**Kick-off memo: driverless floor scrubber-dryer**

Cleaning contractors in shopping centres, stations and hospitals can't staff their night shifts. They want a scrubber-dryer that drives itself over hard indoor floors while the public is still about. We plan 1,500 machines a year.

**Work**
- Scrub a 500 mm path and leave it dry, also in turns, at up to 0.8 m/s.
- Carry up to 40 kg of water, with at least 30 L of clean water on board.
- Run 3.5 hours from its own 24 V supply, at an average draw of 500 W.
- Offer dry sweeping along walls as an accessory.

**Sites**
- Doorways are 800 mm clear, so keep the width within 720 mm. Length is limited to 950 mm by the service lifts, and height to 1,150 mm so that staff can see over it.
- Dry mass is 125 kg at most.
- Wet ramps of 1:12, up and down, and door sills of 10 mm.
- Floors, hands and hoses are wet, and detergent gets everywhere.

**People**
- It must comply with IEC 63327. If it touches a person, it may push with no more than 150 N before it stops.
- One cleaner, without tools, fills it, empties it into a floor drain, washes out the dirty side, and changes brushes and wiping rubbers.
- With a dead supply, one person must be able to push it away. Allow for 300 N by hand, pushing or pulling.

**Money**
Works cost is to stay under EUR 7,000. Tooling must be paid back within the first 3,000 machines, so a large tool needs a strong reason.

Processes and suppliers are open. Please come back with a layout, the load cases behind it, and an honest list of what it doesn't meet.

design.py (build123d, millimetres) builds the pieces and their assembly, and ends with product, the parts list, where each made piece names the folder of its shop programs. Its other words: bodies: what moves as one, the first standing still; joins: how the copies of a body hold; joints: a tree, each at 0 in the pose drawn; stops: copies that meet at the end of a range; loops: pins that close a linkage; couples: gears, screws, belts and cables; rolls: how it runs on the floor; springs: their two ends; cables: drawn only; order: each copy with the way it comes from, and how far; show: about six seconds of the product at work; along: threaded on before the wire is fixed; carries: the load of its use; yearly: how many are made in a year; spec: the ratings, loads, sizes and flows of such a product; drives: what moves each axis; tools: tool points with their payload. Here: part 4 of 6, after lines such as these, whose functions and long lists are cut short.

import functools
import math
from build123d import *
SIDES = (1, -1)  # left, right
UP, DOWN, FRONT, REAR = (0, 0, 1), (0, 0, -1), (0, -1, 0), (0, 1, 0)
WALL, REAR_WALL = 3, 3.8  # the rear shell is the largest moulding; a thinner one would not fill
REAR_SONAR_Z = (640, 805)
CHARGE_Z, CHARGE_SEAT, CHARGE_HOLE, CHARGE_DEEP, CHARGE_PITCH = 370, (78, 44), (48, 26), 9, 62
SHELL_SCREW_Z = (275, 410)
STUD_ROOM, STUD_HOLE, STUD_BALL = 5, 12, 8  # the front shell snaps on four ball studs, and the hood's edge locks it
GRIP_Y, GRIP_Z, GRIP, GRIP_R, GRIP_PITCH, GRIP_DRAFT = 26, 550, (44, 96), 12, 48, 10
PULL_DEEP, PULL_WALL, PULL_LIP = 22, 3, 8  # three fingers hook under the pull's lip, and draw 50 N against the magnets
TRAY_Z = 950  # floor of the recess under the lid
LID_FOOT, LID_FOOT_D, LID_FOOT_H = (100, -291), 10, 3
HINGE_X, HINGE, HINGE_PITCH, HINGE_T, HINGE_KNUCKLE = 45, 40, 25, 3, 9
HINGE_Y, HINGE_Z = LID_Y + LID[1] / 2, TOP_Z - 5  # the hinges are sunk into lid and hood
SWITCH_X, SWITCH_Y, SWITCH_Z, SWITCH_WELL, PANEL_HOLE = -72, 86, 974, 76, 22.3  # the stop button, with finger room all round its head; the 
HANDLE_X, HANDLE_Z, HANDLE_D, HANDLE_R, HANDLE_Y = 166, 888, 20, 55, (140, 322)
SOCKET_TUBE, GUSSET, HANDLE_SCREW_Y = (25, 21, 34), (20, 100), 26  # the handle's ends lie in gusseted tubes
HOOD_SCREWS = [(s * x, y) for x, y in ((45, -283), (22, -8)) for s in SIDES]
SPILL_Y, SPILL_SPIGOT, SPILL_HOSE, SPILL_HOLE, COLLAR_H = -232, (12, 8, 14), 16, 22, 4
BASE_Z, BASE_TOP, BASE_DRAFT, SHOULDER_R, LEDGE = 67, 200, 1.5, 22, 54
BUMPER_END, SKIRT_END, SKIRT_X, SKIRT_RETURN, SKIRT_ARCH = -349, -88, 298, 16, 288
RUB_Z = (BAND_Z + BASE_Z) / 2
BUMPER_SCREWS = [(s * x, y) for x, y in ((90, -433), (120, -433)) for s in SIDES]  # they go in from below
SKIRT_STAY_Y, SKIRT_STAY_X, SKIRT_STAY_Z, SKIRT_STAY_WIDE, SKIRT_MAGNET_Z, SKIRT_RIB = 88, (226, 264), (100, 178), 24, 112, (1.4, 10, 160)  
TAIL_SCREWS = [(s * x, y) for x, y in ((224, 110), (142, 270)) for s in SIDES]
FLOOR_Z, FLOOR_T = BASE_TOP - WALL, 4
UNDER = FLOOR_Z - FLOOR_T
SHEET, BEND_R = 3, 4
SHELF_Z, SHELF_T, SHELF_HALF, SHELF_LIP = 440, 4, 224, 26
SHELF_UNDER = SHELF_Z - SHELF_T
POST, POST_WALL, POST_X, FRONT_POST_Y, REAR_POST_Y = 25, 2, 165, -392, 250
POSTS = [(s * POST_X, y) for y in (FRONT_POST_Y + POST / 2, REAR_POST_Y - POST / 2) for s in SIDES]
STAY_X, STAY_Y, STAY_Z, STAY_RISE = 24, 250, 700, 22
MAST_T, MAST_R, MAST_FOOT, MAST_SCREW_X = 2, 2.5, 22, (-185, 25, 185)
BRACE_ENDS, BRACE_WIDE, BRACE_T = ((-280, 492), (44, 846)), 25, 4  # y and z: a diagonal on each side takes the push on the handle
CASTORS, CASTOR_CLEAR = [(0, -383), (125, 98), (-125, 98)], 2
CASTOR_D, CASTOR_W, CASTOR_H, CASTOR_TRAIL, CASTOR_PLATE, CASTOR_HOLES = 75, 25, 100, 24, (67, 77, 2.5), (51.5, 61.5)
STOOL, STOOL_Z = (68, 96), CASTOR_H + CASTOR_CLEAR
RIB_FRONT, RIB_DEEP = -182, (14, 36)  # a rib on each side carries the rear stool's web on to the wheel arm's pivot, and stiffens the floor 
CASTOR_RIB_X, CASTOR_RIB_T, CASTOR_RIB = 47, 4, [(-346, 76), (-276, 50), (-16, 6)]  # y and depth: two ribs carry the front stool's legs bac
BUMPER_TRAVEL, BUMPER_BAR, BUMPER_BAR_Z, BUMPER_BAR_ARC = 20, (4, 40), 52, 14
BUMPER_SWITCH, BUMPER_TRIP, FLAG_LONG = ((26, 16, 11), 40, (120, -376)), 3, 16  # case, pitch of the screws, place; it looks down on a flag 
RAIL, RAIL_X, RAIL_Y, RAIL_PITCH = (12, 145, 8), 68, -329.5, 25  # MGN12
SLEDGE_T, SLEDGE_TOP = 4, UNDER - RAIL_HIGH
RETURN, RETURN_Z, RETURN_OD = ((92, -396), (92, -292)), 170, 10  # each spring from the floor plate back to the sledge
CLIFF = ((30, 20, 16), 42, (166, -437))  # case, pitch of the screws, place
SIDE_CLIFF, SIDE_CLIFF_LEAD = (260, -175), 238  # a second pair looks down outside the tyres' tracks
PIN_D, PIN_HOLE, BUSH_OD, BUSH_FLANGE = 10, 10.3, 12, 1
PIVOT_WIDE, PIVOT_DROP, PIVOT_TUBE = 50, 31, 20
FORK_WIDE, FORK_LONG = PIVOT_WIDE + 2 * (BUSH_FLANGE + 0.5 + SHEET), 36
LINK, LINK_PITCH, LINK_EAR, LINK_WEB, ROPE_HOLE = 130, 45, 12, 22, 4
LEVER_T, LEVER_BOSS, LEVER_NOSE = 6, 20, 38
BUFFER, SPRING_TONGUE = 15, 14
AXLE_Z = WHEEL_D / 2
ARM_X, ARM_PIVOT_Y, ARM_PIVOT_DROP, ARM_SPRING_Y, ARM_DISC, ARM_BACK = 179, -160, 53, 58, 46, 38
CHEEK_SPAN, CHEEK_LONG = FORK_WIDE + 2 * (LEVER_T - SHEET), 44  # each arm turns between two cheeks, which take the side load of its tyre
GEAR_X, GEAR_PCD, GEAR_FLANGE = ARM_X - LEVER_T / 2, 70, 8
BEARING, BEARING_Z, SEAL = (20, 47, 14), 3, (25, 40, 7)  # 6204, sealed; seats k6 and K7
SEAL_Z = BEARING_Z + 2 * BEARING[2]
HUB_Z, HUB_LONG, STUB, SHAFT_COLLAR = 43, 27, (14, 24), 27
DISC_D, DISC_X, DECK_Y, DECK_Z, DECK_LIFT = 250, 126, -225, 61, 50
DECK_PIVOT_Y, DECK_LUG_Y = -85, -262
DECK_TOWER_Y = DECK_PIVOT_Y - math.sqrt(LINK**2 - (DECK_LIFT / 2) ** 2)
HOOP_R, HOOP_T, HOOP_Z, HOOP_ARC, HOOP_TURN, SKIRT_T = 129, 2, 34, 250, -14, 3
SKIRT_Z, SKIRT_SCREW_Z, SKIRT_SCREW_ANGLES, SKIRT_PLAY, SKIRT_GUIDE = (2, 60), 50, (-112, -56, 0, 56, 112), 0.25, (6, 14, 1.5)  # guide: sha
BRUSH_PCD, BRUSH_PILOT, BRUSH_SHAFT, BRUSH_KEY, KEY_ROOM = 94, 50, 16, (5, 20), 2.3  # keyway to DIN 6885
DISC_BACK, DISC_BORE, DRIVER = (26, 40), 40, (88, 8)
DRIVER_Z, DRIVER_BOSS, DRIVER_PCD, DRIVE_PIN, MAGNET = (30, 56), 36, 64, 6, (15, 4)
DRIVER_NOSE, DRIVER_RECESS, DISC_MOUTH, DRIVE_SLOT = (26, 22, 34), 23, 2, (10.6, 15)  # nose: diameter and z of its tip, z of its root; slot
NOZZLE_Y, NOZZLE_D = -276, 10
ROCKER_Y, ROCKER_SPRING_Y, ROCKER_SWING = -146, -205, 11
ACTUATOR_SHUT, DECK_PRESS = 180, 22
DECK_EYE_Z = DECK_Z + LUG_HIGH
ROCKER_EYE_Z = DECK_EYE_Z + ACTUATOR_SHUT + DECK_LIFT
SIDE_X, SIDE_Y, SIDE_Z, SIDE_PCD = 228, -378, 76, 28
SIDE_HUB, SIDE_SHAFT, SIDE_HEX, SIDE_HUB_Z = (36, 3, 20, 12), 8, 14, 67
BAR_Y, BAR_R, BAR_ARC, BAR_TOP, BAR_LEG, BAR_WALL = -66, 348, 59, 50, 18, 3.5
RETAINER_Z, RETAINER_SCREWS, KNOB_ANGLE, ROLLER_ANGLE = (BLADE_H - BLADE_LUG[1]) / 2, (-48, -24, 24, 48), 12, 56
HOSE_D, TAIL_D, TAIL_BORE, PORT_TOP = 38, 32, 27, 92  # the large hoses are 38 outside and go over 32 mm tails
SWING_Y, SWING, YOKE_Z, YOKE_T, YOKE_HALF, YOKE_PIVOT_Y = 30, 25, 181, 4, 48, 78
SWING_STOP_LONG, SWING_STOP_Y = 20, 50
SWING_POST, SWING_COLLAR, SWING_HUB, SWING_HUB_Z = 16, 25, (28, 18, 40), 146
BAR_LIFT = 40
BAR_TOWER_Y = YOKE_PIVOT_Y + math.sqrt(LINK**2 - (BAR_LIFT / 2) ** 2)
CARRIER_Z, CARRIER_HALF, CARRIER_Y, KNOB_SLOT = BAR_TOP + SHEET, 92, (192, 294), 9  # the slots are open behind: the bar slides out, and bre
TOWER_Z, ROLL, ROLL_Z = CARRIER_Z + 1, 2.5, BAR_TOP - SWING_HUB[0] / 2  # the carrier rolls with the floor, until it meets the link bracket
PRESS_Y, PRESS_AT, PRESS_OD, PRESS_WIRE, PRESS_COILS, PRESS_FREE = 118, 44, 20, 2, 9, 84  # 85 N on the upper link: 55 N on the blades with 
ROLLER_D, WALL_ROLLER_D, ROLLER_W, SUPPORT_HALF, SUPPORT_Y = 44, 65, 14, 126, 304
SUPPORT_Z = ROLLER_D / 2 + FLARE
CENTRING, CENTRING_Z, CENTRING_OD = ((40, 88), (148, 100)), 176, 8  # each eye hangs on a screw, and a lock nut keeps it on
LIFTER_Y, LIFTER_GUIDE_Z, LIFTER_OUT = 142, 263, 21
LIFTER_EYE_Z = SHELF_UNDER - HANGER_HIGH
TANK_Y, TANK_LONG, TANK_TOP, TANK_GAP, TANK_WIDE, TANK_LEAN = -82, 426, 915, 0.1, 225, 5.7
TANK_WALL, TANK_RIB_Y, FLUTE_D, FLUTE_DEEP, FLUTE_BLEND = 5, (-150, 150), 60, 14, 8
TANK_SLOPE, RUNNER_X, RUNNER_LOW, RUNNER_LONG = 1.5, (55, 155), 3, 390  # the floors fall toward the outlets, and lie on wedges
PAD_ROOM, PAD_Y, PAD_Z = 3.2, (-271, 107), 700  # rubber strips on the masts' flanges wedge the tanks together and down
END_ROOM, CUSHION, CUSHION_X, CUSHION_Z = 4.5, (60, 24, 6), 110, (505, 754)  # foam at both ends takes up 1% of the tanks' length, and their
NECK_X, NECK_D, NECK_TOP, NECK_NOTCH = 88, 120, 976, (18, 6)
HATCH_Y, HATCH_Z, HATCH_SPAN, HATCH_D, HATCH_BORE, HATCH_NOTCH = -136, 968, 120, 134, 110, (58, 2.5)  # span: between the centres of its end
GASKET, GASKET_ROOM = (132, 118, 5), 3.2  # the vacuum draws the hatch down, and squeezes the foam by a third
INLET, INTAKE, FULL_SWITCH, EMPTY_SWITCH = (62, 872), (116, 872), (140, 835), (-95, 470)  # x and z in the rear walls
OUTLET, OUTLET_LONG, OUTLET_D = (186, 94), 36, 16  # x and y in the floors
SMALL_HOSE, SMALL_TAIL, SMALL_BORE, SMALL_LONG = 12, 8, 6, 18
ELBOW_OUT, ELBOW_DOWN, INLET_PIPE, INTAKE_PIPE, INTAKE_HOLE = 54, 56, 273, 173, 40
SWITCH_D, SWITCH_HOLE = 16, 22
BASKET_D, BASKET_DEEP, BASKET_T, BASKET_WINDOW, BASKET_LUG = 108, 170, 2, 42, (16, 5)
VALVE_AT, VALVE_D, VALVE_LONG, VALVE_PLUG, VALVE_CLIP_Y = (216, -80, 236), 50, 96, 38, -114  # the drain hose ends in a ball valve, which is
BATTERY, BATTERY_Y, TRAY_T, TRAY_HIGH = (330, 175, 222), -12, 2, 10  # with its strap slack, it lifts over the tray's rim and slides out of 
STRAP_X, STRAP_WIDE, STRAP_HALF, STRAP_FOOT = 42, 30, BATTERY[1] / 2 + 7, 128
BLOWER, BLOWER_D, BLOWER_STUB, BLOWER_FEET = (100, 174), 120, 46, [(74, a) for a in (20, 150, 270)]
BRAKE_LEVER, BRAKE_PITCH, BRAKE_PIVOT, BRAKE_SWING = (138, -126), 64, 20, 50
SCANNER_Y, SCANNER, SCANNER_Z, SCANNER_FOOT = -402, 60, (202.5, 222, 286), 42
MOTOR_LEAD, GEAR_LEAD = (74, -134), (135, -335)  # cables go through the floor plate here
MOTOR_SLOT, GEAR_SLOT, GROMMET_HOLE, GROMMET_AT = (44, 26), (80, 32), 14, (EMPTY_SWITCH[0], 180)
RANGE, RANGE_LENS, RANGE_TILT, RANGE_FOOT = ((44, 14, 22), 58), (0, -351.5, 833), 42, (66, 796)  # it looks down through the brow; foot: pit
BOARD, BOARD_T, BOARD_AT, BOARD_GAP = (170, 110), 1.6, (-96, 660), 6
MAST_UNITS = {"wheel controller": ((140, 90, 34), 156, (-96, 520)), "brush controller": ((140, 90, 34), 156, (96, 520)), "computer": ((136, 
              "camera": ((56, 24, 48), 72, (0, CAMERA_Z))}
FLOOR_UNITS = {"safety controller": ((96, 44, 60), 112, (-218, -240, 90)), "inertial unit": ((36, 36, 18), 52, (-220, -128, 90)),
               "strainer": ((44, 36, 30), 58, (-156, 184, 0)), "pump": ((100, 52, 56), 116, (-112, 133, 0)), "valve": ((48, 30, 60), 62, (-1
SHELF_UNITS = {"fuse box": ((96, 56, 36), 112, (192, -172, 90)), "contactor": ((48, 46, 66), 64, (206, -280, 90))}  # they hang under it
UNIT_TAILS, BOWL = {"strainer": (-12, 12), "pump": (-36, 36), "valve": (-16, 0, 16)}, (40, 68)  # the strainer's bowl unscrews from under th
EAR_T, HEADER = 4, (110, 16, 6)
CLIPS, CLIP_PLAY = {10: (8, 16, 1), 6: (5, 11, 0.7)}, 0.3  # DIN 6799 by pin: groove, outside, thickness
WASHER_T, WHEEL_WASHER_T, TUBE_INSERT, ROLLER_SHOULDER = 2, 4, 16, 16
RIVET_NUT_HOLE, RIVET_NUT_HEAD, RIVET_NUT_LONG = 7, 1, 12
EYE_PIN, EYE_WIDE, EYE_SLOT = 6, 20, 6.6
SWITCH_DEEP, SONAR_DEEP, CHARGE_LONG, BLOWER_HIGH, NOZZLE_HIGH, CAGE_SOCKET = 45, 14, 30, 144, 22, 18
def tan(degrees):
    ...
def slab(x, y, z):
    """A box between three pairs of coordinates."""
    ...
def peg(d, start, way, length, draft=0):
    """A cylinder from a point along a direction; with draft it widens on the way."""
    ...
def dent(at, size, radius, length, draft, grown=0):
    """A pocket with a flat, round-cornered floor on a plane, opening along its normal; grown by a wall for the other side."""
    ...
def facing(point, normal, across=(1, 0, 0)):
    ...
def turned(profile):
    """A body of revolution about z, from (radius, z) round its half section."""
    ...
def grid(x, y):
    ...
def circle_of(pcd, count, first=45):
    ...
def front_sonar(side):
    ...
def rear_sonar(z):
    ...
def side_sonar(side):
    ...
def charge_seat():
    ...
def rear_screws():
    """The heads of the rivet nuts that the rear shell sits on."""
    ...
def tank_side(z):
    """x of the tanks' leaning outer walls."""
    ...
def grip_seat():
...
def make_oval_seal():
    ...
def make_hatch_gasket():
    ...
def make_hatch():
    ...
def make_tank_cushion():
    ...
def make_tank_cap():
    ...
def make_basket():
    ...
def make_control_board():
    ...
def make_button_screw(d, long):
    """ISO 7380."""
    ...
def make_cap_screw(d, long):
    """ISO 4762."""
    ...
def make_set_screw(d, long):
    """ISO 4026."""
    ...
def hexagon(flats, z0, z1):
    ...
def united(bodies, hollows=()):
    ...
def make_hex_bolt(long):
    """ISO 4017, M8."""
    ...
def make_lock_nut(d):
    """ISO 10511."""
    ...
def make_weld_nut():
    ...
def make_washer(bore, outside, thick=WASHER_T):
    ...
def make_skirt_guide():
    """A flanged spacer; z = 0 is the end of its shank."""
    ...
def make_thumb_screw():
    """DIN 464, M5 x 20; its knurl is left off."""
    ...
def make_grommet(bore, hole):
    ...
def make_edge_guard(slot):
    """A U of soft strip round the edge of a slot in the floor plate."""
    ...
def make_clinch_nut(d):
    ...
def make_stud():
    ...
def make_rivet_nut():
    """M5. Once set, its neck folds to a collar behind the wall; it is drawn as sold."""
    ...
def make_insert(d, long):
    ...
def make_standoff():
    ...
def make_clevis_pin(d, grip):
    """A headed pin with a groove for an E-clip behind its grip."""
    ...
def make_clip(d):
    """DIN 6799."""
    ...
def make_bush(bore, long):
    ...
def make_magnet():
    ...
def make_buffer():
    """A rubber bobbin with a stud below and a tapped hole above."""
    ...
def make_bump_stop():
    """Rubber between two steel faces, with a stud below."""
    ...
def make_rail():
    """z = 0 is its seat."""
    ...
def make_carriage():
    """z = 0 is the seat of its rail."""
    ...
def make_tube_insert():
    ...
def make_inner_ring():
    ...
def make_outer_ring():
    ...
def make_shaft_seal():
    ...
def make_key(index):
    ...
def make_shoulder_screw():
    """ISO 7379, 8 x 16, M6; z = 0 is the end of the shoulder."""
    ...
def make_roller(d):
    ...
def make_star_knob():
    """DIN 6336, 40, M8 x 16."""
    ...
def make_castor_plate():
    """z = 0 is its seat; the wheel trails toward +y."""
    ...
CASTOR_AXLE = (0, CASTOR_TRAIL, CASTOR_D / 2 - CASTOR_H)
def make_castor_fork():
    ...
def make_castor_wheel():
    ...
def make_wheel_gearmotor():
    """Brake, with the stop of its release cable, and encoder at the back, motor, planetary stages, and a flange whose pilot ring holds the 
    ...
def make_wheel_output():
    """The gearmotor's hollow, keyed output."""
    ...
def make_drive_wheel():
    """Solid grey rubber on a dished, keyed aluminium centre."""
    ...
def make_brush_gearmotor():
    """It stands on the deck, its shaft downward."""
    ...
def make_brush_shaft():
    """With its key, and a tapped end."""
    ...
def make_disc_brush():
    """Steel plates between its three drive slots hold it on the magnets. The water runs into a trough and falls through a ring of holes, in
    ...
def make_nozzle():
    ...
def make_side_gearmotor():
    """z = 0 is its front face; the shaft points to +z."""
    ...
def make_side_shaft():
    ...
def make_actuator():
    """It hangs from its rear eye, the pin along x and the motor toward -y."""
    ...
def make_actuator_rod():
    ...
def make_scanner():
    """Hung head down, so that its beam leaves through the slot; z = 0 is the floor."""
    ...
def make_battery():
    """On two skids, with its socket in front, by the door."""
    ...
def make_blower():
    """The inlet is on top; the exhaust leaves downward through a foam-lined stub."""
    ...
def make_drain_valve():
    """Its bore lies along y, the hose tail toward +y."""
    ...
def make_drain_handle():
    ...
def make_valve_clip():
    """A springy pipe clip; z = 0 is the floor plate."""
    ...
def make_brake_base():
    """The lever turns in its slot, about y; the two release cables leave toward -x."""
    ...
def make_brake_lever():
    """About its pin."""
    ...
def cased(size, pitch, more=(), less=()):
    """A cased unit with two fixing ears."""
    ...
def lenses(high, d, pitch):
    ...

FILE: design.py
def make_unit(name):
    """Those that run warm have fins and a row of sockets, those that pass water have hose tails."""
    size, pitch, _ = {**MAST_UNITS, **FLOOR_UNITS, **SHELF_UNITS}[name]
    _, wide, high = size
    more = [peg(SMALL_TAIL, (x, 0, high), UP, SMALL_LONG) for x in UNIT_TAILS.get(name, ())]
    less = [peg(SMALL_BORE, (x, 0, high), UP, SMALL_LONG) for x in UNIT_TAILS.get(name, ())]
    if name in ("wheel controller", "brush controller", "computer"):
        more.append(dent(Plane((0, 14 - wide / 2, high)), HEADER[:2], 2, HEADER[2], 0))
        less += [slab((x - 3, x + 3), (30 - wide / 2, wide), (high - 8, high)) for x in range(-54, 55, 12)]
    if name == "camera":
        less += lenses(high, 12, 28)
    if name == "strainer":
        more.append(peg(BOWL[0], (0, 0, 0), DOWN, BOWL[1]))
    return cased(size, pitch, more, less)


def make_range_sensor():
    return cased(*RANGE, less=lenses(RANGE[0][2], 6, 20))


def make_cliff_sensor():
    return cased(*CLIFF[:2], less=lenses(CLIFF[0][2], 6, 12))


def make_bumper_switch():
    return cased(*BUMPER_SWITCH[:2])


def elbow(outside, bore, spigot, down, collar):
    """A flanged tank fitting: z = 0 is the tank's wall, and the hose tail turns toward -y."""
    radius = 0.7 * outside
    with BuildPart() as fitting:
        with BuildLine(Plane.YZ) as path:
            FilletPolyline((0, -spigot), (0, ELBOW_OUT), (-down, ELBOW_OUT), radius=radius)
        with BuildSketch(Plane.XY.offset(-spigot)):
            Circle(outside / 2)
            Circle(bore / 2, mode=Mode.SUBTRACT)
        sweep(path=path.line)
        add(tube(outside + 10, outside, 4, 0).moved(Pos(0, 0, collar)))
    return fitting.part


def make_intake_elbow():
    """It is pushed in through a grommet; its pipe reaches under the hatch, and is grooved for the float cage."""
    return united([elbow(TAIL_D, TAIL_BORE, INTAKE_PIPE, ELBOW_DOWN, 2)], [tube(TAIL_D + 2, TAIL_D - 1.2, 3, 0).moved(Pos(0, 0, CAGE_SOCKET - 5 - INTAKE_PIPE))])


def make_inlet_elbow():
    return elbow(TAIL_D, TAIL_BORE, INLET_PIPE, ELBOW_DOWN, 0)


def make_outlet(hole, tail, bore):
    """A straight tank fitting; z = 0 is the tank's underside, and its mouth lies flush with the floor inside."""
    return turned([(hole / 2 - 1, -TANK_WALL), (hole / 2, -TANK_WALL), (hole / 2, 0), (hole / 2 + 5, 0), (hole / 2 + 5, 4), (tail / 2, 4), (tail / 2, OUTLET_LONG), (bore / 2, OUTLET_LONG), (bore / 2, 0)])


def make_float_cage():
    """It snaps on the intake's pipe, whose end is z = 0. The air comes in at its top, through a screen and a foam filter; the ball in its foot rises and shuts off the suction."""
    r, middle, mouth = TAIL_D / 2, -30, CAGE_SOCKET
    slots = [slab((-30, 30), (y, y + 6), (middle - 20, middle + 20)) for y in (2, 11, 20)]
    socket = turned([(0, mouth), (r, mouth), (r, mouth - 2.4), (r - 0.4, mouth - 4), (r - 0.4, mouth - 4.8), (r, mouth - 4.8), (r, 0), (0, 0)])
    return united([peg(TAIL_D + 4, (0, 0, mouth), DOWN, 40), peg(48, (0, 31, middle), FRONT, 96)],
                  [socket, peg(TAIL_BORE, (0, 0, mouth), DOWN, 44), peg(43, (0, 28, middle), FRONT, 90), peg(16, (0, 0, middle), FRONT, 70), *slots])


def make_level_switch():
    return united([peg(SWITCH_D, (0, 0, 2), DOWN, 72), hexagon(24, 2, 10), peg(10, (0, 0, 10), UP, 6)])


def make_tank_grommet(inside, hole):
    """Squeezed a fifth between fitting and hole, with a lip behind the wall."""
    bore, r = inside / 2 - 0.3, hole / 2 + 0.45
    return turned([(bore, 2), (r + 2.5, 2), (r + 2.5, 0), (r, 0), (r, -TANK_WALL), (r + 0.8, -TANK_WALL), (r - 0.8, -10), (bore, -10)])


# ---------------------------------------------------------------- where each copy stands
def stand(point, up=UP, across=None):
    """A place: the piece's origin on the point, its z along up and its x along across."""
    return facing(point, up, across or (REAR if abs(up[0]) > 0.9 else (1, 0, 0))).location


def level(points, z, up=UP):
    return [stand((x, y, z), up) for x, y, *_ in points]


def within(places, points, z=0, flip=False):
    """Places at these points of each unit's own frame."""
    return [at * Pos(x, y, z) * Rot(180 * flip, 0, 0) for at in places for x, y in points]


def both(x, *rest):
    return [(s * x, *rest) for s in SIDES]


HERE, MIDDLE, ACROSS = [Location()], [(0, 0)], (1, 0, 0)
ARM_PIVOTS = both(ARM_X, ARM_PIVOT_Y, UNDER - ARM_PIVOT_DROP)
ROCKER_PIVOT = (0, ROCKER_Y, SHELF_UNDER - PIVOT_DROP)
# The pins of the parallel links, upper then lower
HANGER_PINS, YOKE_PINS = ([(0, y, z - PIVOT_DROP - drop) for drop in (0, LINK_PITCH)] for y, z in ((DECK_PIVOT_Y, UNDER), (YOKE_PIVOT_Y, YOKE_Z)))
DECK_PINS, CARRIER_PINS = ([(0, y, z + PIVOT_DROP + rise) for rise in (LINK_PITCH, 0)] for y, z in ((DECK_TOWER_Y, DECK_Z), (BAR_TOWER_Y, TOWER_Z)))
PIVOTS = [ROCKER_PIVOT, *HANGER_PINS, *DECK_PINS, *YOKE_PINS, *CARRIER_PINS]
DECK_SLOPE, BAR_SLOPE = (math.degrees(math.asin(lift / 2 / LINK)) for lift in (DECK_LIFT, BAR_LIFT))
ROCKER_EYE, DECK_EYE, LIFTER_EYE = (0, DECK_LUG_Y, ROCKER_EYE_Z), (0, DECK_LUG_Y, DECK_EYE_Z), (0, LIFTER_Y, LIFTER_EYE_Z)
ROPE_EYE = (0, LIFTER_Y, LIFTER_EYE_Z - ACTUATOR_SHUT - LIFTER_OUT)
HINGE_PINS = both(HINGE_X, HINGE_Y, HINGE_Z + HINGE_KNUCKLE / 2)

AXLES = [stand((s * GEAR_X, 0, AXLE_Z), (s, 0, 0), (0, s, 0)) for s in SIDES]

BRUSHES = level(both(DISC_X, DECK_Y), 0)
HOOPS = [at * Rot(0, 0, 90 - s * (90 - HOOP_TURN)) for at, s in zip(BRUSHES, SIDES)]
SIDE_UNITS = [stand((s * SIDE_X, SIDE_Y, 0), UP, (s, 0, 0)) for s in SIDES]
CASTOR_SEATS = level(CASTORS[:1], CASTOR_H) + level(CASTORS[1:], STOOL_Z)
CASTOR_PLATES = [CASTOR_SEATS[0] * Rot(0, 0, 90), *CASTOR_SEATS[1:]]
STOOL_SEATS = [CASTOR_PLATES[0] * Pos(0, 0, CASTOR_CLEAR), *CASTOR_PLATES[1:]]
RETURN_ENDS = [[Vector(s * x, y, RETURN_Z) for x, y in RETURN] for s in SIDES]
# The free ends of the squeegee's two posts: it swings on the first and rolls on the second.
POST_PLAY, ROLL_PLATE_Y = BUSH_FLANGE + 0.2, BAR_TOWER_Y - FORK_LONG / 2
POST_ENDS = [stand((0, SWING_Y, SWING_HUB_Z - POST_PLAY), DOWN), stand((0, ROLL_PLATE_Y + UNDER - SWING_HUB_Z + POST_PLAY, ROLL_Z), REAR)]
LINK_FLOOR = Location(YOKE_PINS[0], (-BAR_SLOPE, 0, 0)) * Pos(0, 0, SHEET - LINK_WEB)  # of the squeegee's upper link
PRESS_FITTED = round(YOKE_Z - LINK_FLOOR.position.Z + (PRESS_Y - PRESS_OD / 2 - LINK_FLOOR.position.Y) * tan(BAR_SLOPE), 2)
PIN_HEADS = [stand(Vector(at) + Vector(FORK_WIDE / 2, 0, 0), ACROSS) for at in PIVOTS]
ARM_HEADS = [stand(Vector(at) + Vector(s * CHEEK_SPAN / 2, 0, 0), (s, 0, 0)) for at, s in zip(ARM_PIVOTS, SIDES)]
EYE_HEADS = [stand(Vector(at) + Vector(way) * EYE_WIDE / 2, way) for at, way in ((ROCKER_EYE, ACROSS), (DECK_EYE, ACROSS), (LIFTER_EYE, REAR), (ROPE_EYE, REAR))]
BAR = [Pos(0, BAR_Y, 0)]
ROLLERS = [*(stand((s * SUPPORT_X, SUPPORT_Y, SUPPORT_Z), (s, 0, 0)) for s in SIDES), *within(BAR, [on_bar(s * ROLLER_ANGLE) for s in SIDES], BAR_TOP)]
CENTRING_ENDS = [[Vector(s * x, y, CENTRING_Z) for x, y in CENTRING] for s in SIDES]
NECK, HATCH = [(-NECK_X, TANK_Y)], [(NECK_X, HATCH_Y)]
SIDE_SKIRTS = [stand((0, SKIRT_Y, 0), UP, (s, 0, 0)) for s in SIDES]
VALVE_SEAT = Location(VALVE_AT, (0, 0, 180))
MAST_FACE = [FRONT_MAST_FACE.offset(MAST_T).location]
SWITCHES = level(both(SWITCH_X, SWITCH_Y), SWITCH_Z)
SONARS = [*(front_sonar(s) for s in SIDES), *(side_sonar(s) for s in SIDES), *(rear_sonar(z) for z in REAR_SONAR_Z), top_sensor_seat()]
BRACE_SEATS = [[on_flange(s, *end) for end in BRACE_ENDS] for s in SIDES]
SKIRT_SEATS = [at * Rot(0, 0, a) * stand((HOOP_R, 0, SKIRT_SCREW_Z), ACROSS) for at in HOOPS for a in SKIRT_SCREW_ANGLES]
DOOR_SCREWS = unit_screws(GRIP_PITCH, 0, 0, 90)
SHELL_STUDS = [stand((x, FRONT_POST_Y - STUD_ROOM, z), REAR) for z in SHELL_SCREW_Z for x, _ in POSTS[:2]]


def on_tank(*fittings):
    return [rear_wall(*at).location for at in fittings]


def lever(pivot):
    return stand(Vector(pivot) - Vector(LEVER_T / 2, 0, 0), ACROSS)


PLACES = {
    # frame
    "Floor plate": level(MIDDLE, UNDER),
    "Castor stool": [at * Rot(0, 0, 90) for at in STOOL_SEATS],
    "Stool web": [stand((0, STOOL_Y[1], STOOL_Z), FRONT), *(stand((x + s * STOOL[0] / 2, y, STOOL_Z), (s, 0, 0), (0, s, 0)) for s, (x, y) in zip(SIDES, CASTORS[1:]))],
    "Floor rib": [stand((s * (CASTORS[1][0] + (STOOL[0] + SHEET) / 2) - SHEET / 2, RIB_FRONT, UNDER), ACROSS) for s in SIDES],
    "Castor rib": [stand((x - CASTOR_RIB_T / 2, 0, UNDER), ACROSS) for x, in both(CASTOR_RIB_X)],
    "Skirt stay": [at * stand((0, y + SKIRT_STAY_WIDE / 2, 0), FRONT) for at in SIDE_SKIRTS for y, in both(SKIRT_STAY_Y)],
    "Front post": [at * Rot(0, 0, 180) for at in level(POSTS[:2], FLOOR_Z)],
    "Rear post": level(POSTS[2:], FLOOR_Z),
    "Tube insert": level(POSTS, SHELF_UNDER),
    "Arm cheek": [lever(Vector(at) + Vector(s * (CHEEK_SPAN - LEVER_T) / 2, 0, 0)) for at in ARM_PIVOTS for s in SIDES],
    "Pivot fork": level([ROCKER_PIVOT], SHELF_UNDER, DOWN),
    "Ejector pin": level(EJECTORS, UNDER, DOWN),
    "Link bracket": [stand((0, y, z), up) for y, z, up in ((DECK_PIVOT_Y, UNDER, DOWN), (DECK_TOWER_Y, DECK_Z, UP), (YOKE_PIVOT_Y, YOKE_Z, DOWN), (BAR_TOWER_Y, TOWER_Z, UP))],
    "Side brush bracket": within(SIDE_UNITS, MIDDLE, SIDE_Z - SHEET),
    "Actuator guide": level([LIFTER_EYE], LIFTER_GUIDE_Z),
    "Swing post": POST_ENDS,
    "Swing stop": [Pos(0, SWING_Y, 0) * Rot(0, 0, -s * SWING) * stand((s * (YOKE_HALF + SWING_STOP_LONG / 2), SWING_STOP_Y + LEVER_T / 2, (UNDER + YOKE_Z) / 2), FRONT) for s in SIDES],
    "Shelf": level(MIDDLE, SHELF_UNDER),
    "Tank runner": [stand((s * x - SHEET / 2, TANK_Y, SHELF_Z), ACROSS) for x in RUNNER_X for s in SIDES],
    "Hanger lug": [stand(Vector(LIFTER_EYE) - Vector(0, LEVER_T / 2, 0), REAR)],
    "Shelf screw": level(POSTS, SHELF_Z),
    "Front mast": HERE,
    "Rear mast": HERE,
    "Shell stay": level([(0, MAST_BACK + MAST_T)], STAY_Z - STAY_RISE),
    "Handle socket": [stand((x, MAST_BACK + MAST_T, SOCKET_Z), REAR) for x, in both(HANDLE_X)],
    "Gusset": [lever((x, MAST_BACK + MAST_T, SOCKET_Z - SOCKET_TUBE[0] / 2)) for x, in both(HANDLE_X)],
    "Mast screw": level(MAST_SCREWS, SHELF_Z + MAST_T),
    "Brace": [Plane(low.origin, high.origin - low.origin, low.z_dir).location for low, high in BRACE_SEATS],
    "Brace nut": within([ends[k].location for k in (0, 1) for ends in BRACE_SEATS], MIDDLE, -MAST_T, True),
    "Brace screw": within([at.location for ends in BRACE_SEATS for at in ends], MIDDLE, BRACE_T),
    "Cover nut": level(HOOD_SCREWS, TRAY_Z - WALL - MAST_T, DOWN),
    "Rivet nut": [stand((x, y - RIVET_NUT_HEAD, z), REAR) for x, y, z in rear_screws()],
    # castors
    "Castor shim": CASTOR_PLATES[:1],
    "Castor plate": CASTOR_PLATES,
    "Castor fork": CASTOR_SEATS,
    "Castor wheel": [at * stand(CASTOR_AXLE, ACROSS) for at in CASTOR_SEATS],
    "Castor bolt": [at * Rot(0, 0, 90) for at in within(CASTOR_PLATES, grid(*CASTOR_HOLES), -CASTOR_PLATE[2], True)],
    "Castor nut": within(STOOL_SEATS, grid(*CASTOR_HOLES), SHEET),
    # the bumper's slide
    "Rail": level(both(RAIL_X, RAIL_Y), UNDER, DOWN),
    "Rail screw": level(RAIL_SCREWS, UNDER - 3.5, DOWN),
    "Carriage": level(CARRIAGES, UNDER, DOWN),
    "Sledge": level(MIDDLE, SLEDGE_TOP - SLEDGE_T),
    "Sledge screw": level(CARRIAGE_SCREWS, SLEDGE_TOP - SLEDGE_T, DOWN),
    "Bumper bar": [Location((0, BUMPER_CENTRE, BUMPER_BAR_Z), (0, 0, -90))],
    "Bumper cheek": [stand((x - SLEDGE_T / 2, 0, 0), ACROSS) for x, in both(RAIL_X)],
    "Bar gusset": [stand((0, 0, BUMPER_BAR_Z + (BUMPER_BAR[1] - s * SLEDGE_T) / 2), (0, 0, s), (s, 0, 0)) for s in SIDES],
    "Bumper switch": level(both(*BUMPER_SWITCH[2]), UNDER, DOWN),
    "Switch screw": level(SWITCH_SCREWS, UNDER - EAR_T, DOWN),
    "Return spring": [stand(a + Vector(0, 3, 0), REAR) for a, _ in RETURN_ENDS],
    "Return screw": level(both(*RETURN[0]), FLOOR_Z) + level(both(*RETURN[1]), SLEDGE_TOP),
    "Return nut": level(both(*RETURN[0]) + both(*RETURN[1]), RETURN_Z - RETURN_OD / 2, DOWN),
    "Cliff sensor": level(both(*CLIFF[2]), SLEDGE_TOP - SLEDGE_T, DOWN) + [stand((x, y, UNDER), DOWN, REAR) for x, y in both(*SIDE_CLIFF)],
    "Cliff screw": level(CLIFF_SCREWS, SLEDGE_TOP - SLEDGE_T - EAR_T, DOWN) + level(SIDE_CLIFF_SCREWS, UNDER - EAR_T, DOWN),
    # pivots and springs
    "Pivot pin": PIN_HEADS,
    "Pivot clip": within(PIN_HEADS, MIDDLE, -FORK_WIDE - CLIP_PLAY - CLIPS[PIN_D][2]),
    "Arm pin": ARM_HEADS,
    "Arm clip": within(ARM_HEADS, MIDDLE, -CHEEK_SPAN - CLIP_PLAY - CLIPS[PIN_D][2]),
    "Pivot bush": [stand((x + s * PIVOT_WIDE / 2, y, z), (s, 0, 0)) for x, y, z in PIVOTS + ARM_PIVOTS for s in SIDES],
    "Pivot tube": [stand((x - PIVOT_WIDE / 2, y, z), ACROSS) for x, y, z in (*ARM_PIVOTS, ROCKER_PIVOT)],
    "Link": [Location(at, (DECK_SLOPE, 0, 0)) for at in DECK_PINS] + [Location(at, (-BAR_SLOPE, 0, 0)) for at in YOKE_PINS],
    "Lever spring": level(both(ARM_X, ARM_SPRING_Y), UNDER, DOWN) + level([(0, ROCKER_SPRING_Y)], SHELF_UNDER, DOWN),
    "Bump stop": level(both(ARM_X, ARM_SPRING_Y), UNDER, DOWN),
    "Buffer": level([(0, ROCKER_SPRING_Y)], SHELF_UNDER, DOWN) + level(BLOWER_MOUNTS, FLOOR_Z),
    # traction
    "Wheel arm": [lever(at) for at in ARM_PIVOTS],
    "Bearing housing": AXLES,
    "Shaft seal": within(AXLES, MIDDLE, SEAL_Z + 0.5 + SEAL[2], True),
    "Bearing inner ring": [at * Pos(0, 0, BEARING_Z + k * BEARING[2]) for at in AXLES for k in (1, 0)],
    "Bearing outer ring": [at * Pos(0, 0, BEARING_Z + k * BEARING[2]) for at in AXLES for k in (1, 0)],
    "Wheel shaft": AXLES,
    "Seal sleeve": within(AXLES, MIDDLE, SEAL_Z),
    "Wheel key": [at * key_seat(0) for at in AXLES],
    "Motor key": [at * key_seat(1) for at in AXLES],
    "Wheel gearmotor": AXLES,
    "Wheel gearmotor output": AXLES,
    "Wheel motor screw": within(AXLES, circle_of(GEAR_PCD, 4), -GEAR_FLANGE, True),
    "Drive wheel": AXLES,
    "Wheel washer": within(AXLES, MIDDLE, HUB_Z + HUB_LONG),
    "Wheel bolt": within(AXLES, MIDDLE, HUB_Z + HUB_LONG + WHEEL_WASHER_T),
    "Brake release": level([BRAKE_LEVER], FLOOR_Z),
    "Brake lever": level([BRAKE_LEVER], FLOOR_Z + BRAKE_PIVOT),
    # scrub deck
    "Deck plate": level([(0, DECK_Y)], DECK_Z - SHEET),
    "Deck hoop": HOOPS,
    "Lift lug": [lever(DECK_EYE)],
    "Splash skirt": HOOPS,
    "Skirt guide": within(SKIRT_SEATS, MIDDLE, HOOP_T),
    "Skirt screw": within(SKIRT_SEATS, MIDDLE, HOOP_T + SKIRT_T + 2 * SKIRT_PLAY + SKIRT_GUIDE[2]),
    "Skirt nut": within(SKIRT_SEATS, MIDDLE, -0.05, True),
    "Deck nut": within(BRUSHES, circle_of(BRUSH_PCD, 4), DECK_Z - SHEET, True),
    "Nozzle": level(both(DISC_X, NOZZLE_Y), DECK_Z),
    "Brush gearmotor": within(BRUSHES, MIDDLE, DECK_Z),
    "Brush shaft": within(BRUSHES, MIDDLE, DECK_Z),
    "Brush motor screw": within(BRUSHES, circle_of(BRUSH_PCD, 4), DECK_Z + GEAR_FLANGE),
    "Brush driver": BRUSHES,
    "Drive screw": within(BRUSHES, circle_of(DRIVER_PCD, 3, 0), DISC_BACK[1], True),
    "Magnet": within(BRUSHES, circle_of(DRIVER_PCD, 3, 60), DISC_BACK[1]),
    "End washer": within(BRUSHES, MIDDLE, DRIVER_Z[0], True) + POST_ENDS,
    "End screw": within(BRUSHES, MIDDLE, DRIVER_Z[0] - WASHER_T, True) + within(POST_ENDS, MIDDLE, WASHER_T),
    "Disc brush": [at * Rot(0, 0, s * DRIVE_SLOT[1]) for at, s in zip(BRUSHES, SIDES)],
    "Rocker": [lever(ROCKER_PIVOT)],
    "Actuator": [stand(ROCKER_EYE), stand(LIFTER_EYE, UP, FRONT)],
    "Actuator rod": [stand(DECK_EYE), stand(ROPE_EYE, UP, FRONT)],
    "Eye pin": EYE_HEADS,
    "Eye clip": within(EYE_HEADS, MIDDLE, -EYE_WIDE - CLIP_PLAY - CLIPS[EYE_PIN][2]),
    # side brush drives
    "Side gearmotor": within(SIDE_UNITS, MIDDLE, SIDE_Z, True),
    "Side shaft": within(SIDE_UNITS, MIDDLE, SIDE_Z, True),
    "Side motor screw": within(SIDE_UNITS, circle_of(SIDE_PCD, 4), SIDE_Z - SHEET, True),
    "Side brush hub": within(SIDE_UNITS, MIDDLE, SIDE_HUB_Z),
    "Hub set screw": [at * stand((9, 0, SIDE_HUB_Z - SIDE_HUB[3] / 2), ACROSS) for at in SIDE_UNITS],
    # squeegee
    "Swing hub": within(POST_ENDS, MIDDLE, -POST_PLAY, True),
    "Swing bush": [bush for at in POST_ENDS for bush in within([at], MIDDLE, -POST_PLAY - SWING_HUB[2], True) + within([at], MIDDLE, -POST_PLAY)],
    "Yoke plate": level([(0, SWING_Y)], YOKE_Z),
    "Yoke screw": level(both(*CENTRING[0]), YOKE_Z + YOKE_T),
    "Anchor screw": level(both(*CENTRING[1]), FLOOR_Z),
    "Anchor nut": level(both(*CENTRING[0]) + both(*CENTRING[1]), CENTRING_Z - CENTRING_OD / 2, DOWN),
    "Centring spring": [stand(a + (b - a).normalized() * 2, tuple((b - a).normalized())) for a, b in CENTRING_ENDS],
    "Pressure spring": [stand((0, PRESS_Y, YOKE_Z), DOWN, REAR)],
    "Spring peg": level([(0, PRESS_Y)], YOKE_Z, DOWN) + within([LINK_FLOOR], [(0, PRESS_AT)]),
    "Roll plate": [stand((0, ROLL_PLATE_Y, ROLL_Z), FRONT)],
    "Carrier": level(MIDDLE, BAR_TOP),
    "Support bracket": level(MIDDLE, BAR_TOP),
    "Roller": ROLLERS[:2],
    "Wall roller": ROLLERS[2:],
    "Roller screw": ROLLERS,
    "Roller nut": within(ROLLERS[:2], MIDDLE, -SHEET, True),
    "Squeegee frame": BAR,
    "Knob insert": within(BAR, KNOBS, BAR_TOP),
    "Roller insert": ROLLERS[2:],
    "Front blade": [BAR[0] * Rot(0, 0, 90)],
    "Rear blade": [BAR[0] * Rot(0, 0, 90)],
    "Retainer": BAR,
    "Retainer insert": within(BAR, map(on_bar, RETAINER_SCREWS), BAR_TOP - BAR_WALL),
    "Retainer screw": [BAR[0] * Pos(*on_bar(a), BAR_TOP + SHEET * (a in RETAINER_SCREWS[1:3])) for a in RETAINER_SCREWS],
    "Star knob": within(BAR, KNOBS, CARRIER_Z),
    # water and air
    "Clean tank": [TANK_SEAT],
    "Recovery tank": [TANK_SEAT],
    "Tank pad": [stand((s * (tank_side(PAD_Z) + PAD_ROOM), y, PAD_Z), (-s, 0, -tan(TANK_LEAN)), UP) for y in PAD_Y for s in SIDES],
    "Tank cushion": [stand((x, y, z), way) for y, way in ((MAST_FRONT, REAR), (MAST_BACK, FRONT)) for z in CUSHION_Z for x, in both(CUSHION_X)],
    "Inlet elbow": on_tank(INLET),
    "Intake elbow": on_tank(INTAKE),
    "Intake seal": on_tank(INTAKE),
    "Drain outlet": [tank_outlet(1).location],
    "Clean outlet": [tank_outlet(-1).location],
    "Float cage": within(on_tank(INTAKE), MIDDLE, -INTAKE_PIPE),
    "Level switch": on_tank(EMPTY_SWITCH, FULL_SWITCH),
    "Switch seal": on_tank(EMPTY_SWITCH, FULL_SWITCH),
    "Basket": [*level(NECK, NECK_TOP), stand((NECK_X, HATCH_Y - HATCH_SPAN / 2, HATCH_Z), UP, FRONT)],
    "Neck seal": level(NECK, TRAY_Z + COLLAR_H),
    "Tank cap": level(NECK, NECK_TOP + BASKET_T),
    "Oval seal": level(HATCH, TRAY_Z + COLLAR_H),
    "Hatch": level(HATCH, HATCH_Z + GASKET_ROOM),
    "Hatch gasket": level(HATCH, HATCH_Z + GASKET_ROOM, DOWN),
    "Blower": level([BLOWER], FLOOR_Z + BUFFER),
    "Blower screw": level(BLOWER_MOUNTS, FLOOR_Z + BUFFER + EAR_T),
    "Grommet": level([GROMMET_AT], SHELF_UNDER) + level(CLIFF_GROMMETS, UNDER),
    "Hose grommet": level([(0, SPILL_Y)], SHELF_UNDER),
    "Long edge guard": level(both(*GEAR_LEAD), UNDER),
    "Short edge guard": [at * Rot(0, 0, 90) for at in level(both(*MOTOR_LEAD), UNDER)],
    "Drain valve": [VALVE_SEAT],
    "Drain handle": [VALVE_SEAT],
    "Valve clip": level([VALVE_CLIP], FLOOR_Z),
    # supply, sensors and controls
    "Battery tray": level([(0, BATTERY_Y)], FLOOR_Z),
    "Tray screw": level(TRAY_SCREWS, FLOOR_Z + TRAY_T),
    "Battery": level([(0, BATTERY_Y)], FLOOR_Z + TRAY_T),
    "Battery strap": level([(STRAP_X, BATTERY_Y)], FLOOR_Z + STRAP_DROP),
    "Strap pad": level([(STRAP_X, BATTERY_Y)], FLOOR_Z + STRAP_DROP, DOWN),
    "Strap screw": level(STRAP_SCREWS, FLOOR_Z + MAST_T),
    **{name.capitalize(): [Location((x, y, FLOOR_Z), (0, 0, turn))] for name, (_, _, (x, y, turn)) in FLOOR_UNITS.items()},
    "Floor unit screw": level([*FLOOR_UNIT_SCREWS, *BRAKE_SCREWS, VALVE_CLIP], FLOOR_Z + EAR_T),
    **{name.capitalize(): [Location((x, y, SHELF_UNDER), (180, 0, turn))] for name, (_, _, (x, y, turn)) in SHELF_UNITS.items()},
    "Shelf unit screw": level(SHELF_UNIT_SCREWS, SHELF_UNDER - EAR_T, DOWN),
    **{name.capitalize(): within(MAST_FACE, [at]) for name, (_, _, at) in MAST_UNITS.items()},
    "Mast stud": within(MAST_FACE, MAST_UNIT_SCREWS, -MAST_T),
    "Mast unit nut": within(MAST_FACE, MAST_UNIT_SCREWS[:-2], EAR_T) + within(MAST_FACE, MAST_UNIT_SCREWS[-2:], SHEET),
    "Range bracket": HERE,
    "Range sensor": [range_seat().location],
    "Range screw": within([range_seat().location], unit_screws(RANGE[1], 0, 0), EAR_T),
    "Standoff": within(MAST_FACE, BOARD_SCREWS, -MAST_T),
    "Control board": within(MAST_FACE, [BOARD_AT], BOARD_GAP),
    "Board screw": within(MAST_FACE, BOARD_SCREWS, BOARD_GAP + BOARD_T),
    "Scanner bracket": level([(0, SCANNER_Y + SCANNER / 2)], FLOOR_Z),
    "Scanner": level([(0, SCANNER_Y)], 0),
    "Scanner screw": [stand((x, SCANNER_Y + SCANNER / 2 + SHEET, z), REAR) for x, z in SCANNER_HOLES],
    "Bracket screw": level(SCANNER_SCREWS, FLOOR_Z + SHEET),
    "Sonar": [at.location for at in SONARS],
    "Sonar sleeve": [at.location for at in SONARS],
    "Screen": [screen_seat().location],
    "Stop button": SWITCHES[:1],
    "Stop button head": SWITCHES[:1],
    "Key switch": SWITCHES[1:],
    "Panel nut": within(SWITCHES, MIDDLE, -WALL, True),
    "Charge socket": [charge_seat().location],
    "Socket screw": within([charge_seat().location], unit_screws(CHARGE_PITCH, 0, 0), EAR_T),
    "Socket nut": within([charge_seat().location], unit_screws(CHARGE_PITCH, 0, 0), -WALL, True),
    # covers
    "Bumper": HERE,
    "Bumper insert": level(BUMPER_SCREWS, SLEDGE_TOP, DOWN),
    "Bumper screw": level(BUMPER_SCREWS, SLEDGE_TOP - SLEDGE_T, DOWN),
    "Light strip": HERE,
    "Safety edge": HERE,
    "Side skirt": SIDE_SKIRTS,
    "Skirt magnet": [at * stand((skirt_wall(SKIRT_MAGNET_Z), y, SKIRT_MAGNET_Z), (-1, 0, skirt_wall(1) - skirt_wall(0))) for at in SIDE_SKIRTS for y, in both(SKIRT_STAY_Y)],
    "Rubbing strip": [stand((s * (SKIRT_X + 0.5 - RUB_Z * tan(BASE_DRAFT)), SKIRT_Y, RUB_Z), (s, 0, tan(BASE_DRAFT))) for s in SIDES],
    "Tail cover": HERE,
    "Base screw": level(TAIL_SCREWS, BASE_TOP),
    "Front shell": HERE,
    "Shell insert": SHELL_STUDS,
    "Ball stud": SHELL_STUDS,
    "Stud grommet": within(SHELL_STUDS, MIDDLE, STUD_ROOM, True),
    "Rear shell": HERE,
    "Rear shell screw": [stand((x, y + WALL, z), REAR) for x, y, z in rear_screws()],
    "Side door": HERE,
    "Door pull": [grip_seat().location],
    "Door screw": within([grip_seat().location], DOOR_SCREWS, PULL_WALL),
    "Door magnet": within([grip_seat().location], DOOR_SCREWS, -WALL, True),
    "Hood": HERE,
    "Hood screw": level(HOOD_SCREWS, TRAY_Z),
    "Scoop panel": HERE,
    "Camera window": [camera_seat().location],
    "Brow window": [brow().location],
    "Handle": level([(0, HANDLE_Y[0])], HANDLE_Z),
    "Handle screw": level(both(HANDLE_X, HANDLE_Y[0] + HANDLE_SCREW_Y), SOCKET_Z - SOCKET_TUBE[0] / 2, DOWN),
    "Lid": HERE,
    "Lid foot": level(both(*LID_FOOT), TRAY_Z + LID_FOOT_H),
    "Hinge base": [Pos(at) for at in HINGE_PINS],
    "Hinge flap": [Pos(at) for at in HINGE_PINS],
    "Hinge insert": level(hinge_screws(1) + hinge_screws(-1), HINGE_Z),
    "Hinge screw": level(hinge_screws(1) + hinge_screws(-1), HINGE_Z + HINGE_T),
}


def placed(name, piece):
    return [at * piece for at in PLACES[name]]


if __name__ == "__main__":
    assembly = Compound(children=[
        *placed("Floor plate", make_floor_plate()),  # Floor plate
        *placed("Castor stool", make_castor_stool()),  # Castor stool
        *placed("Stool web", make_stool_web()),  # Stool web
        *placed("Floor rib", make_floor_rib()),  # Floor rib
        *placed("Castor rib", make_castor_rib()),  # Castor rib
        *placed("Skirt stay", make_skirt_stay()),  # Skirt stay
        *placed("Front post", make_front_post()),  # Front post
        *placed("Rear post", make_rear_post()),  # Rear post
        *placed("Tube insert", make_tube_insert()),  # Tube insert
        *placed("Pivot fork", make_pivot_fork()),  # Pivot fork
        *placed("Arm cheek", make_arm_cheek()),  # Arm cheek
        *placed("Ejector pin", make_ejector_pin()),  # Ejector pin
        *placed("Link bracket", make_link_bracket()),  # Link bracket
        *placed("Side brush bracket", make_side_brush_bracket()),  # Side brush bracket
        *placed("Actuator guide", make_actuator_guide()),  # Actuator guide
        *placed("Swing post", make_swing_post()),  # Swing post
        *placed("Swing stop", make_swing_stop()),  # Swing stop
        *placed("Shelf", make_shelf()),  # Shelf
        *placed("Tank runner", make_tank_runner()),  # Tank runner
        *placed("Hanger lug", make_hanger_lug()),  # Hanger lug

        *placed("Shelf screw", make_button_screw(8, 16)),  # Shelf screw
        *placed("Front mast", make_front_mast()),  # Front mast
        *placed("Rear mast", make_rear_mast()),  # Rear mast
        *placed("Shell stay", make_shell_stay()),  # Shell stay
        *placed("Handle socket", make_handle_socket()),  # Handle socket
        *placed("Gusset", make_gusset()),  # Gusset
        *placed("Mast screw", make_button_screw(4, 6)),  # Mast screw
        *placed("Brace", make_brace()),  # Brace
        *placed("Brace nut", make_clinch_nut(5)),  # Brace nut
        *placed("Brace screw", make_button_screw(5, 8)),  # Brace screw
        *placed("Cover nut", make_clinch_nut(4)),  # Cover nut
        *placed("Rivet nut", make_rivet_nut()),  # Rivet nut
        *placed("Castor shim", make_castor_shim()),  # Castor shim
        *placed("Castor plate", make_castor_plate()),  # Castor plate
        *placed("Castor fork", make_castor_fork()),  # Castor fork
        *placed("Castor wheel", make_castor_wheel()),  # Castor wheel
        *placed("Castor bolt", make_hex_bolt(16)),  # Castor bolt
        *placed("Castor nut", make_weld_nut()),  # Castor nut
        *placed("Rail", make_rail()),  # Rail
        *placed("Rail screw", make_cap_screw(3, 8)),  # Rail screw
        *placed("Carriage", make_carriage()),  # Carriage
        *placed("Sledge", make_sledge()),  # Sledge
        *placed("Sledge screw", make_cap_screw(3, 8)),  # Sledge screw
        *placed("Bumper bar", make_bumper_bar()),  # Bumper bar
        *placed("Bumper cheek", make_bumper_cheek()),  # Bumper cheek
        *placed("Bar gusset", make_bar_gusset()),  # Bar gusset
        *placed("Bumper switch", make_bumper_switch()),  # Bumper switch
        *placed("Switch screw", make_button_screw(4, 8)),  # Switch screw
        *placed("Return spring", make_return_spring()),  # Return spring
        *placed("Return screw", make_button_screw(6, 40)),  # Return screw
        *placed("Return nut", make_lock_nut(6)),  # Return nut
        *placed("Cliff sensor", make_cliff_sensor()),  # Cliff sensor
        *placed("Cliff screw", make_button_screw(4, 8)),  # Cliff screw
        *placed("Pivot pin", make_clevis_pin(PIN_D, FORK_WIDE)),  # Pivot pin
        *placed("Pivot clip", make_clip(PIN_D)),  # Pivot clip
        *placed("Arm pin", make_clevis_pin(PIN_D, CHEEK_SPAN)),  # Arm pin
        *placed("Arm clip", make_clip(PIN_D)),  # Arm clip
        *placed("Pivot bush", make_bush(PIN_D, 7)),  # Pivot bush
        *placed("Pivot tube", make_pivot_tube()),  # Pivot tube
        *placed("Link", make_link()),  # Link
        *placed("Lever spring", make_lever_spring()),  # Lever spring
        *placed("Bump stop", make_bump_stop()),  # Bump stop
        *placed("Buffer", make_buffer()),  # Buffer
        *placed("Wheel arm", make_wheel_arm()),  # Wheel arm
        *placed("Bearing housing", make_bearing_housing()),  # Bearing housing
        *placed("Shaft seal", make_shaft_seal()),  # Shaft seal
        *placed("Bearing inner ring", make_inner_ring()),  # Bearing inner ring
        *placed("Bearing outer ring", make_outer_ring()),  # Bearing outer ring
        *placed("Wheel shaft", make_wheel_shaft()),  # Wheel shaft
        *placed("Seal sleeve", make_seal_sleeve()),  # Seal sleeve
        *placed("Wheel key", make_key(0)),  # Wheel key
        *placed("Motor key", make_key(1)),  # Motor key
        *placed("Wheel gearmotor", make_wheel_gearmotor()),  # Wheel gearmotor
        *placed("Wheel gearmotor output", make_wheel_output()),  # Wheel gearmotor output
        *placed("Wheel motor screw", make_cap_screw(5, 25)),  # Wheel motor screw
        *placed("Drive wheel", make_drive_wheel()),  # Drive wheel
        *placed("Wheel washer", make_washer(8.4, 23, WHEEL_WASHER_T)),  # Wheel washer
        *placed("Wheel bolt", make_hex_bolt(16)),  # Wheel bolt
        *placed("Brake release", make_brake_base()),  # Brake release
        *placed("Brake lever", make_brake_lever()),  # Brake lever
        *placed("Deck plate", make_deck_plate()),  # Deck plate
        *placed("Deck hoop", make_deck_hoop()),  # Deck hoop
        *placed("Lift lug", make_lift_lug()),  # Lift lug
        *placed("Splash skirt", make_splash_skirt()),  # Splash skirt
        *placed("Skirt guide", make_skirt_guide()),  # Skirt guide
        *placed("Skirt screw", make_button_screw(4, 16)),  # Skirt screw
        *placed("Skirt nut", make_lock_nut(4)),  # Skirt nut
        *placed("Deck nut", make_clinch_nut(6)),  # Deck nut
        *placed("Nozzle", make_nozzle()),  # Nozzle
        *placed("Brush gearmotor", make_brush_gearmotor()),  # Brush gearmotor
        *placed("Brush shaft", make_brush_shaft()),  # Brush shaft
        *placed("Brush motor screw", make_cap_screw(6, 16)),  # Brush motor screw
        *placed("Brush driver", make_brush_driver()),  # Brush driver
        *placed("Drive screw", make_cap_screw(6, 8)),  # Drive screw
        *placed("Magnet", make_magnet()),  # Magnet
        *placed("End washer", make_washer(6.6, 22)),  # End washer
        *placed("End screw", make_cap_screw(6, 12)),  # End screw
        *placed("Disc brush", make_disc_brush()),  # Disc brush
        *placed("Rocker", make_rocker()),  # Rocker
        *placed("Actuator", make_actuator()),  # Actuator
        *placed("Actuator rod", make_actuator_rod()),  # Actuator rod
        *placed("Eye pin", make_clevis_pin(EYE_PIN, EYE_WIDE)),  # Eye pin
        *placed("Eye clip", make_clip(EYE_PIN)),  # Eye clip
        *placed("Side gearmotor", make_side_gearmotor()),  # Side gearmotor
        *placed("Side shaft", make_side_shaft()),  # Side shaft
        *placed("Side motor screw", make_cap_screw(3, 8)),  # Side motor screw
        *placed("Side brush hub", make_side_brush_hub()),  # Side brush hub
        *placed("Hub set screw", make_set_screw(4, 6)),  # Hub set screw
        *placed("Swing hub", make_swing_hub()),  # Swing hub
        *placed("Swing bush", make_bush(SWING_POST, 12)),  # Swing bush
        *placed("Yoke plate", make_yoke_plate()),  # Yoke plate
        *placed("Yoke screw", make_button_screw(4, 20)),  # Yoke screw
        *placed("Anchor screw", make_button_screw(4, 35)),  # Anchor screw
        *placed("Anchor nut", make_lock_nut(4)),  # Anchor nut
        *placed("Centring spring", make_centring_spring()),  # Centring spring
        *placed("Pressure spring", make_pressure_spring()),  # Pressure spring
        *placed("Spring peg", make_cap_screw(6, 8)),  # Spring peg
        *placed("Roll plate", make_roll_plate()),  # Roll plate
        *placed("Carrier", make_carrier()),  # Carrier
        *placed("Support bracket", make_support_bracket()),  # Support bracket
        *placed("Roller", make_roller(ROLLER_D)),  # Roller
        *placed("Wall roller", make_roller(WALL_ROLLER_D)),  # Wall roller
        *placed("Roller screw", make_shoulder_screw()),  # Roller screw
        *placed("Roller nut", make_lock_nut(6)),  # Roller nut
        *placed("Squeegee frame", make_squeegee_frame()),  # Squeegee frame
        *placed("Knob insert", make_insert(8, 12)),  # Knob insert
        *placed("Roller insert", make_insert(6, 10)),  # Roller insert
        *placed("Front blade", make_front_blade()),  # Front blade
        *placed("Rear blade", make_rear_blade()),  # Rear blade
        *placed("Retainer", make_retainer()),  # Retainer
        *placed("Retainer insert", make_insert(5, 8)),  # Retainer insert
        *placed("Retainer screw", make_thumb_screw()),  # Retainer screw
        *placed("Star knob", make_star_knob()),  # Star knob
        *placed("Clean tank", make_clean_tank()),  # Clean tank
        *placed("Recovery tank", make_recovery_tank()),  # Recovery tank
        *placed("Tank pad", make_rubbing_strip()),  # Tank pad
        *placed("Tank cushion", make_tank_cushion()),  # Tank cushion
        *placed("Inlet elbow", make_inlet_elbow()),  # Inlet elbow
        *placed("Intake elbow", make_intake_elbow()),  # Intake elbow
        *placed("Intake seal", make_tank_grommet(TAIL_D, INTAKE_HOLE)),  # Intake seal
        *placed("Drain outlet", make_outlet(TAIL_D, TAIL_D, TAIL_BORE)),  # Drain outlet
        *placed("Clean outlet", make_outlet(OUTLET_D, SMALL_TAIL, SMALL_BORE)),  # Clean outlet
        *placed("Float cage", make_float_cage()),  # Float cage
        *placed("Level switch", make_level_switch()),  # Level switch
        *placed("Switch seal", make_tank_grommet(SWITCH_D, SWITCH_HOLE)),  # Switch seal
        *placed("Basket", make_basket()),  # Basket
        *placed("Neck seal", make_neck_seal()),  # Neck seal
        *placed("Tank cap", make_tank_cap()),  # Tank cap
        *placed("Oval seal", make_oval_seal()),  # Oval seal
        *placed("Hatch", make_hatch()),  # Hatch
        *placed("Hatch gasket", make_hatch_gasket()),  # Hatch gasket
        *placed("Blower", make_blower()),  # Blower
        *placed("Blower screw", make_button_screw(4, 8)),  # Blower screw
        *placed("Grommet", make_grommet(8, GROMMET_HOLE)),  # Grommet
        *placed("Hose grommet", make_grommet(SPILL_HOSE, SPILL_HOLE)),  # Hose grommet
        *placed("Long edge guard", make_edge_guard(GEAR_SLOT)),  # Long edge guard
        *placed("Short edge guard", make_edge_guard(MOTOR_SLOT)),  # Short edge guard
        *placed("Drain valve", make_drain_valve()),  # Drain valve
        *placed("Drain handle", make_drain_handle()),  # Drain handle
        *placed("Valve clip", make_valve_clip()),  # Valve clip
        *placed("Battery tray", make_battery_tray()),  # Battery tray
        *placed("Tray screw", make_button_screw(4, 6)),  # Tray screw
        *placed("Battery", make_battery()),  # Battery
        *placed("Battery strap", make_battery_strap()),  # Battery strap
        *placed("Strap pad", make_strap_pad()),  # Strap pad
        *placed("Strap screw", make_button_screw(4, 6)),  # Strap screw
        *placed("Contactor", make_unit("contactor")),  # Contactor
        *placed("Fuse box", make_unit("fuse box")),  # Fuse box
        *placed("Shelf unit screw", make_button_screw(4, 8)),  # Shelf unit screw
        *placed("Safety controller", make_unit("safety controller")),  # Safety controller
        *placed("Inertial unit", make_unit("inertial unit")),  # Inertial unit
        *placed("Strainer", make_unit("strainer")),  # Strainer
        *placed("Pump", make_unit("pump")),  # Pump
        *placed("Valve", make_unit("valve")),  # Valve
        *placed("Floor unit screw", make_button_screw(4, 8)),  # Floor unit screw
        *placed("Wheel controller", make_unit("wheel controller")),  # Wheel controller
        *placed("Brush controller", make_unit("brush controller")),  # Brush controller
        *placed("Computer", make_unit("computer")),  # Computer
        *placed("Camera", make_unit("camera")),  # Camera
        *placed("Range bracket", make_range_bracket()),  # Range bracket
        *placed("Range sensor", make_range_sensor()),  # Range sensor
        *placed("Range screw", make_button_screw(4, 8)),  # Range screw
        *placed("Mast stud", make_stud()),  # Mast stud
        *placed("Mast unit nut", make_lock_nut(4)),  # Mast unit nut
        *placed("Standoff", make_standoff()),  # Standoff
        *placed("Control board", make_control_board()),  # Control board
        *placed("Board screw", make_cap_screw(3, 8)),  # Board screw
        *placed("Scanner bracket", make_scanner_bracket()),  # Scanner bracket
        *placed("Scanner", make_scanner()),  # Scanner
        *placed("Scanner screw", make_button_screw(4, 8)),  # Scanner screw
        *placed("Bracket screw", make_button_screw(4, 8)),  # Bracket screw
